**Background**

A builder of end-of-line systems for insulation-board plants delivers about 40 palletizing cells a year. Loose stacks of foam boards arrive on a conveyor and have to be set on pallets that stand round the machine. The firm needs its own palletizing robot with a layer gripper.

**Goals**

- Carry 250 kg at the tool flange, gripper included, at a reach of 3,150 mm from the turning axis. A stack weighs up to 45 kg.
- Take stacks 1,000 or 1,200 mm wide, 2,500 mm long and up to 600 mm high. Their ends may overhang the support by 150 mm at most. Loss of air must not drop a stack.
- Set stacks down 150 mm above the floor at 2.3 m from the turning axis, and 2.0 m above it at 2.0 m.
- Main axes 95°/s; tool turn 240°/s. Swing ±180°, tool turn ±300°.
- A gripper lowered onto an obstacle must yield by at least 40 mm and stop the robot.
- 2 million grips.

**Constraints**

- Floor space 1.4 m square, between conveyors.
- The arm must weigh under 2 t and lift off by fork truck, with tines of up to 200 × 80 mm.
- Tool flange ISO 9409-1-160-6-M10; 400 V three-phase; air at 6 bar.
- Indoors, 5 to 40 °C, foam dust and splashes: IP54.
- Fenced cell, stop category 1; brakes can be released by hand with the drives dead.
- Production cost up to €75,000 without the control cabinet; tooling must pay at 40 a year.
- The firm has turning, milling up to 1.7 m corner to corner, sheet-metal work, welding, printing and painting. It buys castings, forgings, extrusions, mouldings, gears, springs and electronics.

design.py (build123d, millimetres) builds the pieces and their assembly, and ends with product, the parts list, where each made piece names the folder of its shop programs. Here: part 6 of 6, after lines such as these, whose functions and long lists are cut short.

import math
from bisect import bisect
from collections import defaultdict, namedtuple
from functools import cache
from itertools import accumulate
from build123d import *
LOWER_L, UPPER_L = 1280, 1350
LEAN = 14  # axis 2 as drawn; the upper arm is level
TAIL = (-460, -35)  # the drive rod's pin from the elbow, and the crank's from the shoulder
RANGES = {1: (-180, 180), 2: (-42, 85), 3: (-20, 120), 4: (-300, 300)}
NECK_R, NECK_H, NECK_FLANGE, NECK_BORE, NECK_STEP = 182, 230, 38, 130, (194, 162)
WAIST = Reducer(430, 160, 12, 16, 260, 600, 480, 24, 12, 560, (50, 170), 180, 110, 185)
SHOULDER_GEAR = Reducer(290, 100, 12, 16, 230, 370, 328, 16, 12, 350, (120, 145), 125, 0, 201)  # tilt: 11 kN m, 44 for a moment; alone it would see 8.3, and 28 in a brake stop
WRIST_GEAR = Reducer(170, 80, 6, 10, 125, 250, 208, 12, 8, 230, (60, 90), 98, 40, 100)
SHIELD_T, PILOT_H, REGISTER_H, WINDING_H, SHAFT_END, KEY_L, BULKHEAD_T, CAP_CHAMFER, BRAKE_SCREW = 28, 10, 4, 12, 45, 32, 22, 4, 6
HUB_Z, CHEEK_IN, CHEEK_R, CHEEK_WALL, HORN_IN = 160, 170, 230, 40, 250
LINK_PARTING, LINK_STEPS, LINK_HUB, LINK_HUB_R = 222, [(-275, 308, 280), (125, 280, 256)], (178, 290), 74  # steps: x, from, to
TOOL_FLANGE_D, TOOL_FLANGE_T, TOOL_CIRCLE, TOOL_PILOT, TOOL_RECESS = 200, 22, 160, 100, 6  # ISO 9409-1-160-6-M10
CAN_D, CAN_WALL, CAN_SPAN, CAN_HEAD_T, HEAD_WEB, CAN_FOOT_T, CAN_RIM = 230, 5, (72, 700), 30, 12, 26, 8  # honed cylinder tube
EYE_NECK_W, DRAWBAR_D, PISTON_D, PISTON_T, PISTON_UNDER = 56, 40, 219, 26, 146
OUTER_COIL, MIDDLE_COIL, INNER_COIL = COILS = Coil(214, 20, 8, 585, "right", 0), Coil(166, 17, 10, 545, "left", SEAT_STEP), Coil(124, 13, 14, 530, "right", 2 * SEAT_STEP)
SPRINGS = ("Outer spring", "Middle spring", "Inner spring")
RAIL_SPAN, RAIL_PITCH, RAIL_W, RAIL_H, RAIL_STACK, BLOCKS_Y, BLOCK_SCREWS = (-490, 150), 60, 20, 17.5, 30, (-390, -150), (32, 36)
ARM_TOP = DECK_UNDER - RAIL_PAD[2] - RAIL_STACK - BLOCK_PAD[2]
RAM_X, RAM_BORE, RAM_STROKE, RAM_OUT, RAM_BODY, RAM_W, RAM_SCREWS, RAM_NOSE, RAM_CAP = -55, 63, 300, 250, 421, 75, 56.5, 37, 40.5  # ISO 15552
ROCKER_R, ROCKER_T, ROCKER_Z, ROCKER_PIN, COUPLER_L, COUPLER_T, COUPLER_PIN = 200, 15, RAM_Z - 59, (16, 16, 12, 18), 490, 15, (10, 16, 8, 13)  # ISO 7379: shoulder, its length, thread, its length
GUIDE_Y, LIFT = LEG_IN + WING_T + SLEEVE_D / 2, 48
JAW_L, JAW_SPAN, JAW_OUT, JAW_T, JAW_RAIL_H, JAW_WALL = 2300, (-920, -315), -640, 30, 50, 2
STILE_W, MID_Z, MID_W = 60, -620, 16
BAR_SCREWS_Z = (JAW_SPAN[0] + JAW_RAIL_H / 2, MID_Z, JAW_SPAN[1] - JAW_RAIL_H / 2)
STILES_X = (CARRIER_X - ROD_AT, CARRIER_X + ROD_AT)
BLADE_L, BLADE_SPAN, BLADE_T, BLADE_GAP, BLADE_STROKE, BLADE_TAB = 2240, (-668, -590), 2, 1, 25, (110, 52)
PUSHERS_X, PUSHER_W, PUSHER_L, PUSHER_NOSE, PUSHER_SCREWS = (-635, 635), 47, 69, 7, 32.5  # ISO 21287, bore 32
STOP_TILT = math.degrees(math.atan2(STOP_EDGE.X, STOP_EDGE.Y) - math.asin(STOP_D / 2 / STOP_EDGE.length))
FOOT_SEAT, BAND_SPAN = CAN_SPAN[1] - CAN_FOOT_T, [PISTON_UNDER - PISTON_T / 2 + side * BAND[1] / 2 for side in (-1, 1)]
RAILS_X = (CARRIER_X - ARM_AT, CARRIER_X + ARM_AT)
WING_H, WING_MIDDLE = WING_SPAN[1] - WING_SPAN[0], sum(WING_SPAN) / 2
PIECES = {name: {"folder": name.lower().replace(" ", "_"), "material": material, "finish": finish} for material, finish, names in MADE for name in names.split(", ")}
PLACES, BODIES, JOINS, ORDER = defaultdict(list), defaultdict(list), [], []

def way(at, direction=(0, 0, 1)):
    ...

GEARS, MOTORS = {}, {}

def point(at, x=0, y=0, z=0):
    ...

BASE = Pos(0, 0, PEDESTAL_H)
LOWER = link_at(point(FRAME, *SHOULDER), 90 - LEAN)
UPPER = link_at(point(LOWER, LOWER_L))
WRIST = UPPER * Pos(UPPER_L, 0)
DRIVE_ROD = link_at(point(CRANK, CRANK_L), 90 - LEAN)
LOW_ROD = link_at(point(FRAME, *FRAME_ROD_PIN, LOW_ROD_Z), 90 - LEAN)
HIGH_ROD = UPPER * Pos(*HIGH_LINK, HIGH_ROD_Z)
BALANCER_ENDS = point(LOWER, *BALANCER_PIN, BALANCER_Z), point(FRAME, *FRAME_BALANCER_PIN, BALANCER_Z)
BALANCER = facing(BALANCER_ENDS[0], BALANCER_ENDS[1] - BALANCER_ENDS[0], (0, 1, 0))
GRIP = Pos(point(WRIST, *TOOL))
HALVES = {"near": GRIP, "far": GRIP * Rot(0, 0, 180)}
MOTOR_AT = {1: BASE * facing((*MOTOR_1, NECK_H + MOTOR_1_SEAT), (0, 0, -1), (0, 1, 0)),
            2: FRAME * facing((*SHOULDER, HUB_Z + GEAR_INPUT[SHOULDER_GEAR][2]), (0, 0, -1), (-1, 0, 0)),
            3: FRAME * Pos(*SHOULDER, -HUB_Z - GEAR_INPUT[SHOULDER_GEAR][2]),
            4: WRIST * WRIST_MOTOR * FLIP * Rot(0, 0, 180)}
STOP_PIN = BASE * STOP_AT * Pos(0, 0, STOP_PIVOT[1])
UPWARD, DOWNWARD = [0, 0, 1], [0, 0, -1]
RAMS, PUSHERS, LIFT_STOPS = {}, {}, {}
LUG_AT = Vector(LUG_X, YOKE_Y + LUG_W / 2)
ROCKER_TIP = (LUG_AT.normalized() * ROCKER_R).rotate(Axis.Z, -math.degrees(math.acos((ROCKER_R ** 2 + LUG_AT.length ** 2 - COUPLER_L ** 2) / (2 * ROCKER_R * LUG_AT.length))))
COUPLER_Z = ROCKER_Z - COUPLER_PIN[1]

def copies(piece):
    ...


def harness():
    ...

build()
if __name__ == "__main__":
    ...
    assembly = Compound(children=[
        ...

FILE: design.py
        *copies("Small housing"),  # Small housing
        *copies("Small stator"),  # Small stator
        *copies("Wave washer 40"),  # Wave washer 40
        *copies("Small brake housing"),  # Small brake housing
        *copies("Screw M6x150"),  # Screw M6x150
        *copies("Small brake body"),  # Small brake body
        *copies("Small brake disc"),  # Small brake disc
        *copies("Screw M6x45"),  # Screw M6x45
        *copies("Small resolver rotor"),  # Small resolver rotor
        *copies("Small resolver stator"),  # Small resolver stator
        *copies("Motor socket M23"),  # Motor socket M23
        *copies("Small cap"),  # Small cap
        *copies("Painted screw M5x35"),  # Painted screw M5x35
        *copies("Screw M6x25"),  # Screw M6x25
        *copies("Painted screw M10x45"),  # Painted screw M10x45
        *copies("Motor plug M23"),  # Motor plug M23
        *copies("Rod pin"),  # Rod pin
        *copies("Upper rod"),  # Upper rod
        *copies("Rod bearing inner ring"),  # Rod bearing inner ring
        *copies("Rod bearing outer ring"),  # Rod bearing outer ring
        *copies("Circlip 62"),  # Circlip 62
        *copies("Rod washer"),  # Rod washer
        *copies("Painted screw M12x85"),  # Painted screw M12x85
        *copies("Link"),  # Link
        *copies("Lock nut KMD 11"),  # Lock nut KMD 11
        *copies("End cap seal"),  # End cap seal
        *copies("Lower rod"),  # Lower rod
        *copies("Balancer pin"),  # Balancer pin
        *copies("Can foot"),  # Can foot
        *copies("Balancer can"),  # Balancer can
        *copies("Drawbar bush"),  # Drawbar bush
        *copies("Outer spring"),  # Outer spring
        *copies("Middle spring"),  # Middle spring
        *copies("Inner spring"),  # Inner spring
        *copies("Drawbar"),  # Drawbar
        *copies("Balancer piston"),  # Balancer piston
        *copies("Guide band"),  # Guide band
        *copies("Screw M16x40"),  # Screw M16x40
        *copies("Can head"),  # Can head
        *copies("Balancer eye"),  # Balancer eye
        *copies("Screw M20x35"),  # Screw M20x35
        *copies("Breather"),  # Breather
        *copies("Stud M20x60"),  # Stud M20x60
        *copies("Wedge-lock washer"),  # Wedge-lock washer
        *copies("Balancer washer"),  # Balancer washer
        *copies("Painted screw M20x110"),  # Painted screw M20x110
        *copies("Plate gasket"),  # Plate gasket
        *copies("Spacer ring"),  # Spacer ring
        *copies("Connector plate"),  # Connector plate
        *copies("Power socket"),  # Power socket
        *copies("Lock nut M63x1.5"),  # Lock nut M63x1.5
        *copies("Signal socket"),  # Signal socket
        *copies("Lock nut M25x1.5"),  # Lock nut M25x1.5
        *copies("Release socket"),  # Release socket
        *copies("Lock nut M16x1.5"),  # Lock nut M16x1.5
        *copies("Tool socket"),  # Tool socket
        *copies("Air socket"),  # Air socket
        *copies("Lock nut G1/2"),  # Lock nut G1/2
        *copies("Screw M6x20"),  # Screw M6x20
        *copies("Lid gasket"),  # Lid gasket
        *copies("Box lid"),  # Box lid
        *copies("Button guard"),  # Button guard
        *copies("Screw M5x12"),  # Screw M5x12
        *copies("Standoff M3x15"),  # Standoff M3x15
        *copies("Measurement board"),  # Measurement board
        *copies("Brake board"),  # Brake board
        *copies("Brake button"),  # Brake button
        *copies("Lock nut M16x1"),  # Lock nut M16x1
        *copies("Backup battery"),  # Backup battery
        *copies("Screw M3x10"),  # Screw M3x10
        *copies("Nut M3"),  # Nut M3
        *copies("Painted screw M6x20"),  # Painted screw M6x20
        *copies("Fork pocket"),  # Fork pocket
        *copies("Pocket rib"),  # Pocket rib
        *copies("Pocket ear"),  # Pocket ear
        *copies("Screw M16x45"),  # Screw M16x45
        *copies("Hub plate"),  # Hub plate
        *copies("Centring ring"),  # Centring ring
        *copies("Screw M10x35"),  # Screw M10x35
        *copies("Deck plate"),  # Deck plate
        *copies("Inner girder"),  # Inner girder
        *copies("Long girder"),  # Long girder
        *copies("Cross girder"),  # Cross girder
        *copies("Hub post"),  # Hub post
        *copies("Ram bracket"),  # Ram bracket
        *copies("Ram gusset"),  # Ram gusset
        *copies("Rail pad"),  # Rail pad
        *copies("Rocker hanger"),  # Rocker hanger
        *copies("Rocker post"),  # Rocker post
        *copies("Grommet"),  # Grommet
        *copies("Profile rail"),  # Profile rail
        *copies("Screw M5x20"),  # Screw M5x20
        *copies("Rail carriage"),  # Rail carriage
        *copies("Valve terminal"),  # Valve terminal
        *copies("Pressure switch"),  # Pressure switch
        *copies("Screw M5x16"),  # Screw M5x16
        *copies("Stack sensor"),  # Stack sensor
        *copies("Lock nut M18x1"),  # Lock nut M18x1
        *copies("Clamp cylinder body"),  # Clamp cylinder body
        *copies("Clamp cylinder rod"),  # Clamp cylinder rod
        *copies("Cylinder switch"),  # Cylinder switch
        *copies("Elbow G3/8"),  # Elbow G3/8
        *copies("Carrier yoke"),  # Carrier yoke
        *copies("Coupler lug"),  # Coupler lug
        *copies("Carrier arm"),  # Carrier arm
        *copies("Carriage pad"),  # Carriage pad
        *copies("Carrier leg"),  # Carrier leg
        *copies("Knee plate"),  # Knee plate
        *copies("Leg cap"),  # Leg cap
        *copies("Leg spacer"),  # Leg spacer
        *copies("Carrier tie"),  # Carrier tie
        *copies("Tube plug 60x80"),  # Tube plug 60x80
        *copies("Rod coupling"),  # Rod coupling
        *copies("Rod nut"),  # Rod nut
        *copies("Screw M5x10"),  # Screw M5x10
        *copies("Wing plate"),  # Wing plate
        *copies("Guide sleeve"),  # Guide sleeve
        *copies("Wing rib"),  # Wing rib
        *copies("Guide bush"),  # Guide bush
        *copies("Clamp plate"),  # Clamp plate
        *copies("Plated screw M12x95"),  # Plated screw M12x95
        *copies("Nut M12"),  # Nut M12
        *copies("Crash switch"),  # Crash switch
        *copies("Bottom rail"),  # Bottom rail
        *copies("End stile"),  # End stile
        *copies("Guide stile"),  # Guide stile
        *copies("Top rail"),  # Top rail
        *copies("Short middle rail"),  # Short middle rail
        *copies("Centre middle rail"),  # Centre middle rail
        *copies("Long middle rail"),  # Long middle rail
        *copies("Tube plug 50x30"),  # Tube plug 50x30
        *copies("Rod holder"),  # Rod holder
        *copies("Screw M8x16"),  # Screw M8x16
        *copies("Blade cylinder body"),  # Blade cylinder body
        *copies("Blade cylinder rod"),  # Blade cylinder rod
        *copies("Elbow G1/8"),  # Elbow G1/8
        *copies("Tee G1/8"),  # Tee G1/8
        *copies("Contact bar"),  # Contact bar
        *copies("Tube plug 25"),  # Tube plug 25
        *copies("Tapping screw"),  # Tapping screw
        *copies("Support blade"),  # Support blade
        *copies("Screw M8x12"),  # Screw M8x12
        *copies("Blade clip"),  # Blade clip
        *copies("Guide rod"),  # Guide rod
        *copies("Set screw M12x16"),  # Set screw M12x16
        *copies("Rocker"),  # Rocker
        *copies("Plain bush 16"),  # Plain bush 16
        *copies("Shoulder screw 16"),  # Shoulder screw 16
        *copies("Coupler"),  # Coupler
        *copies("Plain bush 10"),  # Plain bush 10
        *copies("Shoulder screw 10"),  # Shoulder screw 10
        *copies("Screw M12x45"),  # Screw M12x45
    ])

    ACROSS = [0, 1, 0]
    GRIPPER_KG, PEDESTAL_KG = 200, 1080  # estimates

    def hinge(name, on, moves, at, axis=ACROSS, **more):
        return {"name": name, "type": "hinge", "on": on, "moves": moves, "at": at, "axis": axis, **more}

    def slide(name, on, moves, at, axis, span, **more):
        return {"name": name, "type": "slide", "on": on, "moves": moves, "at": at, "axis": axis, "range": span, **more}

    AXES = {1: WAIST, 2: SHOULDER_GEAR, 3: SHOULDER_GEAR, 4: WRIST_GEAR}
    product = {
        "name": "Four-axis palletizing robot with layer gripper",
        "yearly": 40,
        "pieces": PIECES,
        "bodies": BODIES,
        "joins": JOINS,
        "joints": [
            # The controller ends each range, and keeps the angle between the arms from 20 to 160 degrees and the gripper off the robot.
            # Just beyond stand the stop pin of axis 1, two dampers for axis 2, and four for axis 3: folded, stretched, raised and dipped. Axis 4 needs none.
            hinge("axis 1", "ground", "frame", point(BASE, 0, 0, NECK_H + 75), UPWARD, range=RANGES[1]),
            hinge("axis 2", "frame", "lower arm", point(LOWER, 0, 0, HUB_Z + 70), range=[a - LEAN for a in RANGES[2]], after={"axis 3": 15}),
            hinge("axis 3", "frame", "crank", point(LOWER, 0, 0, -HUB_Z - 70), range=RANGES[3], after={"axis 2": 50 - LEAN}),
            hinge("stop pin", "ground", "stop pin", STOP_PIN.position, way(STOP_PIN, (1, 0, 0)), range=[-2 * STOP_TILT, 0]),
            hinge("elbow", "lower arm", "upper arm", UPPER.position),
            hinge("crank pin", "crank", "drive rod", DRIVE_ROD.position),
            hinge("link pivot", "lower arm", "link", point(UPPER, 0, 0, sum(LINK_HUB) / 2)),
            hinge("lower rod pin", "frame", "lower rod", LOW_ROD.position),
            hinge("wrist pivot", "upper arm", "wrist", WRIST.position),
            hinge("upper rod pin", "link", "upper rod", HIGH_ROD.position),
            hinge("axis 4", "wrist", "gripper", point(GRIP, 0, 0, 60), UPWARD, range=RANGES[4]),
            hinge("balancer pin", "lower arm", "balancer", BALANCER_ENDS[0]),
            slide("drawbar", "balancer", "drawbar", point(BALANCER, 0, 0, CAN_SPAN[1]), way(BALANCER), [-12, 251]),
            *[hinge(f"motor {k}", "wrist" if k == 4 else "frame", f"rotor {k}", point(at, 0, 0, -SHIELD_T), way(at)) for k, at in MOTOR_AT.items()],
            *[slide(f"{name} jaw", "gripper", f"{name} carrier", point(half, RAILS_X[0], BLOCKS_Y[0], ARM_TOP + 20), way(half, (0, 1, 0)), [RAM_OUT - RAM_STROKE, RAM_OUT]) for name, half in HALVES.items()],
            hinge("rocker", "gripper", "rocker", point(GRIP, 0, 0, ROCKER_Z + ROCKER_T / 2), UPWARD),
            *[hinge(f"{name} coupler", "rocker", f"{name} coupler", point(half, ROCKER_TIP.X, ROCKER_TIP.Y, COUPLER_Z + COUPLER_T / 2), UPWARD) for name, half in HALVES.items()],
            *[slide(f"{name} crash lift", f"{name} carrier", f"{name} jaw", point(half, STILES_X[1], GUIDE_Y, WING_MIDDLE), UPWARD, [0, LIFT], holds_by="load") for name, half in HALVES.items()],
            *[slide(f"{name} blade", f"{name} jaw", f"{name} blade", point(half, PUSHERS_X[1], JAW_OUT - PUSHER_L, BAR_SCREWS_Z[0]), way(half, (0, 1, 0)), [0, BLADE_STROKE]) for name, half in HALVES.items()],
        ],
        "loops": [
            {"between": ["drive rod", "upper arm"], "at": point(UPPER, *TAIL), "axis": ACROSS},
            {"between": ["lower rod", "link"], "at": point(LOW_ROD, LOWER_L), "axis": ACROSS},
            {"between": ["upper rod", "wrist"], "at": point(HIGH_ROD, UPPER_L), "axis": ACROSS},
            {"between": ["drawbar", "frame"], "at": BALANCER_ENDS[1], "axis": ACROSS},
            *[{"between": [f"{name} coupler", f"{name} carrier"], "at": point(half, LUG_AT.X, LUG_AT.Y, COUPLER_Z + COUPLER_T / 2), "axis": UPWARD} for name, half in HALVES.items()],
        ],
        "couples": [{"follows": f"motor {k}", "drive": f"axis {k}", "ratio": g.ratio, "between": [GEARS[k][2], GEARS[k][1]], "unit": True} for k, g in AXES.items()],
        "followers": [{"joint": "stop pin", "between": ["Stop pin-1", "Frame-1"], "pushed": True}],
        "stops": [
            *[{"joint": "stop pin", "at": at, "between": ["Stop pin-1", "Stop block-1"]} for at in (-2 * STOP_TILT, 0)],
            *[{"joint": f"{name} jaw", "at": at, "between": RAMS[name]} for name in HALVES for at in (RAM_OUT - RAM_STROKE, RAM_OUT)],
            *[{"joint": f"{name} blade", "at": at, "between": PUSHERS[name]} for name in HALVES for at in (0, BLADE_STROKE)],
            *[{"joint": f"{name} crash lift", "at": at, "between": pair} for name in HALVES for at, pair in zip((0, LIFT), LIFT_STOPS[name])],
        ],

        "springs": [{"copy": f"{piece}-1", "from": ["drawbar", point(BALANCER, 0, 0, PISTON_UNDER + c.seat)], "to": ["balancer", point(BALANCER, 0, 0, FOOT_SEAT - c.seat)]} for piece, c in zip(SPRINGS, COILS)],
        "drives": [
            # Motor torque x ratio x 0.85, within the reducer's ratings. With 250 kg, axis 2 holds 8,700 N m at most, of which the
            # balancer leaves it 4,600, and axis 3 holds 4,600; a brake holds 12,800, and 15,000 with the reducer's friction.
            {"joint": "axis 1", "by": MOTORS[1], "rated": 4700, "peak": 12000, "speed": 95, "brake": True},
            {"joint": "axis 2", "by": MOTORS[2], "rated": 5100, "peak": 12700, "speed": 95, "brake": True},
            {"joint": "axis 3", "by": MOTORS[3], "rated": 5100, "peak": 12700, "speed": 95, "brake": True},
            {"joint": "axis 4", "by": MOTORS[4], "rated": 970, "peak": 2450, "speed": 240, "brake": True},
            # The far jaw's cylinder works beside the near one's, tied to it by the rocker, and each blade has two cylinders; one of each pair is listed
            {"joint": "near jaw", "by": RAMS["near"], "rated": 1680, "peak": 1870, "speed": 300},
            *[{"joint": f"{name} blade", "by": PUSHERS[name], "rated": 415, "peak": 480, "speed": 100} for name in HALVES],
        ],
        # the arm carries 250 kg at its flange: the gripper, and this much between the jaws
        "tools": [{"on": "Hub plate-1", "at": point(GRIP, 0, 0, MID_Z), "payload_kg": 250 - GRIPPER_KG}],
        # Rails, all from the controller's cabinet, and fused there:
        #   400 V drives, one for each axis (axes 1 to 3: 16 A, 48 A peak; axis 4: 8 A, 21 A peak) - power socket, 60 A - 4 x 2.5 mm2 in each motor cable - motor plug, 70 A or 30 A - windings
        #   the Pt1000 in each winding - motor plug - a shielded pair in the motor cable - power socket - its drive's temperature input, which warns at 120 C and stops the robot at 140
        #   earth - power socket - connector plate, and from there leads to lid, floor plate, base and pedestal; a core of each motor cable to the shell of its plug, and so to frame and wrist
        #   24 V 4 A brake line, behind the contactors - power socket - brake board - a pair in each motor cable - brake, 1 A; a 33 V clamp quenches each coil, and the brake closes in 50 ms
        #   24 V 4 A for release, ahead of the contactors, or from outside at the release socket - brake board (fuse 5 A) - enable button - one button for each brake
        #   24 V 0.5 A and RS-485 - signal socket - measurement board - a shielded cable to each resolver, 7 V 10 kHz; on its 7.2 V battery the board reads in bursts, for 18 months
        #   24 V 2 A and field bus - tool socket - slip ring - valve terminal: four valves, and 18 inputs: four crash switches, two switches on each of the six cylinders,
        #     the pressure switch and the stack sensor. The arm lifts only with over 5 bar, a stack in sight, jaws on it and blades under it, and comes down only with all drawn back
        #   air, 6 bar - air socket - rotary union - valve terminal - two hoses to each clamp cylinder, and two to each pair of blade cylinders; the exhaust throttles set their speeds
        # The robot works inside a fence. On a stop button or gate switch the drives brake the arm and hold it until the brakes have closed (category 1); then two contactors
        # in the cabinet cut the drives and the brake line, but not the release supply. The check valves hold the jaws.
        "cables": harness(),  # torsion cables; their ties and clips along the arms and the gripper are not drawn
        "order": ORDER,
        "show": [
            {"move": {"axis 2": 28, "axis 3": 42, "near jaw": -50}, "seconds": 1.4},
            {"move": {"near jaw": 85, "near blade": BLADE_STROKE, "far blade": BLADE_STROKE}, "seconds": 0.6},
            {"move": {"axis 2": 10, "axis 3": 5}, "seconds": 1},
            {"move": {"axis 1": 95, "axis 4": -90}, "seconds": 1.4},
            {"move": {"axis 2": 36, "axis 3": 45}, "seconds": 1},
            {"move": {"near jaw": -50, "near blade": 0, "far blade": 0}, "seconds": 0.5},
            {"move": {"axis 1": 0, "axis 2": 0, "axis 3": 0, "axis 4": 0, "near jaw": 0}, "seconds": 1.6},
        ],
        "stands": False,
        "mounted": ["Pedestal foot-1"],
        # this base, with foam gaskets, a screwed floor plate and slit bushes, only keeps out dust and splashes
        "spec": {"grams": 1000 * (1650 + GRIPPER_KG + PEDESTAL_KG), "ip": 54, "mates": [["Tool flange-1", f"PCD {TOOL_CIRCLE}"]]},
    }
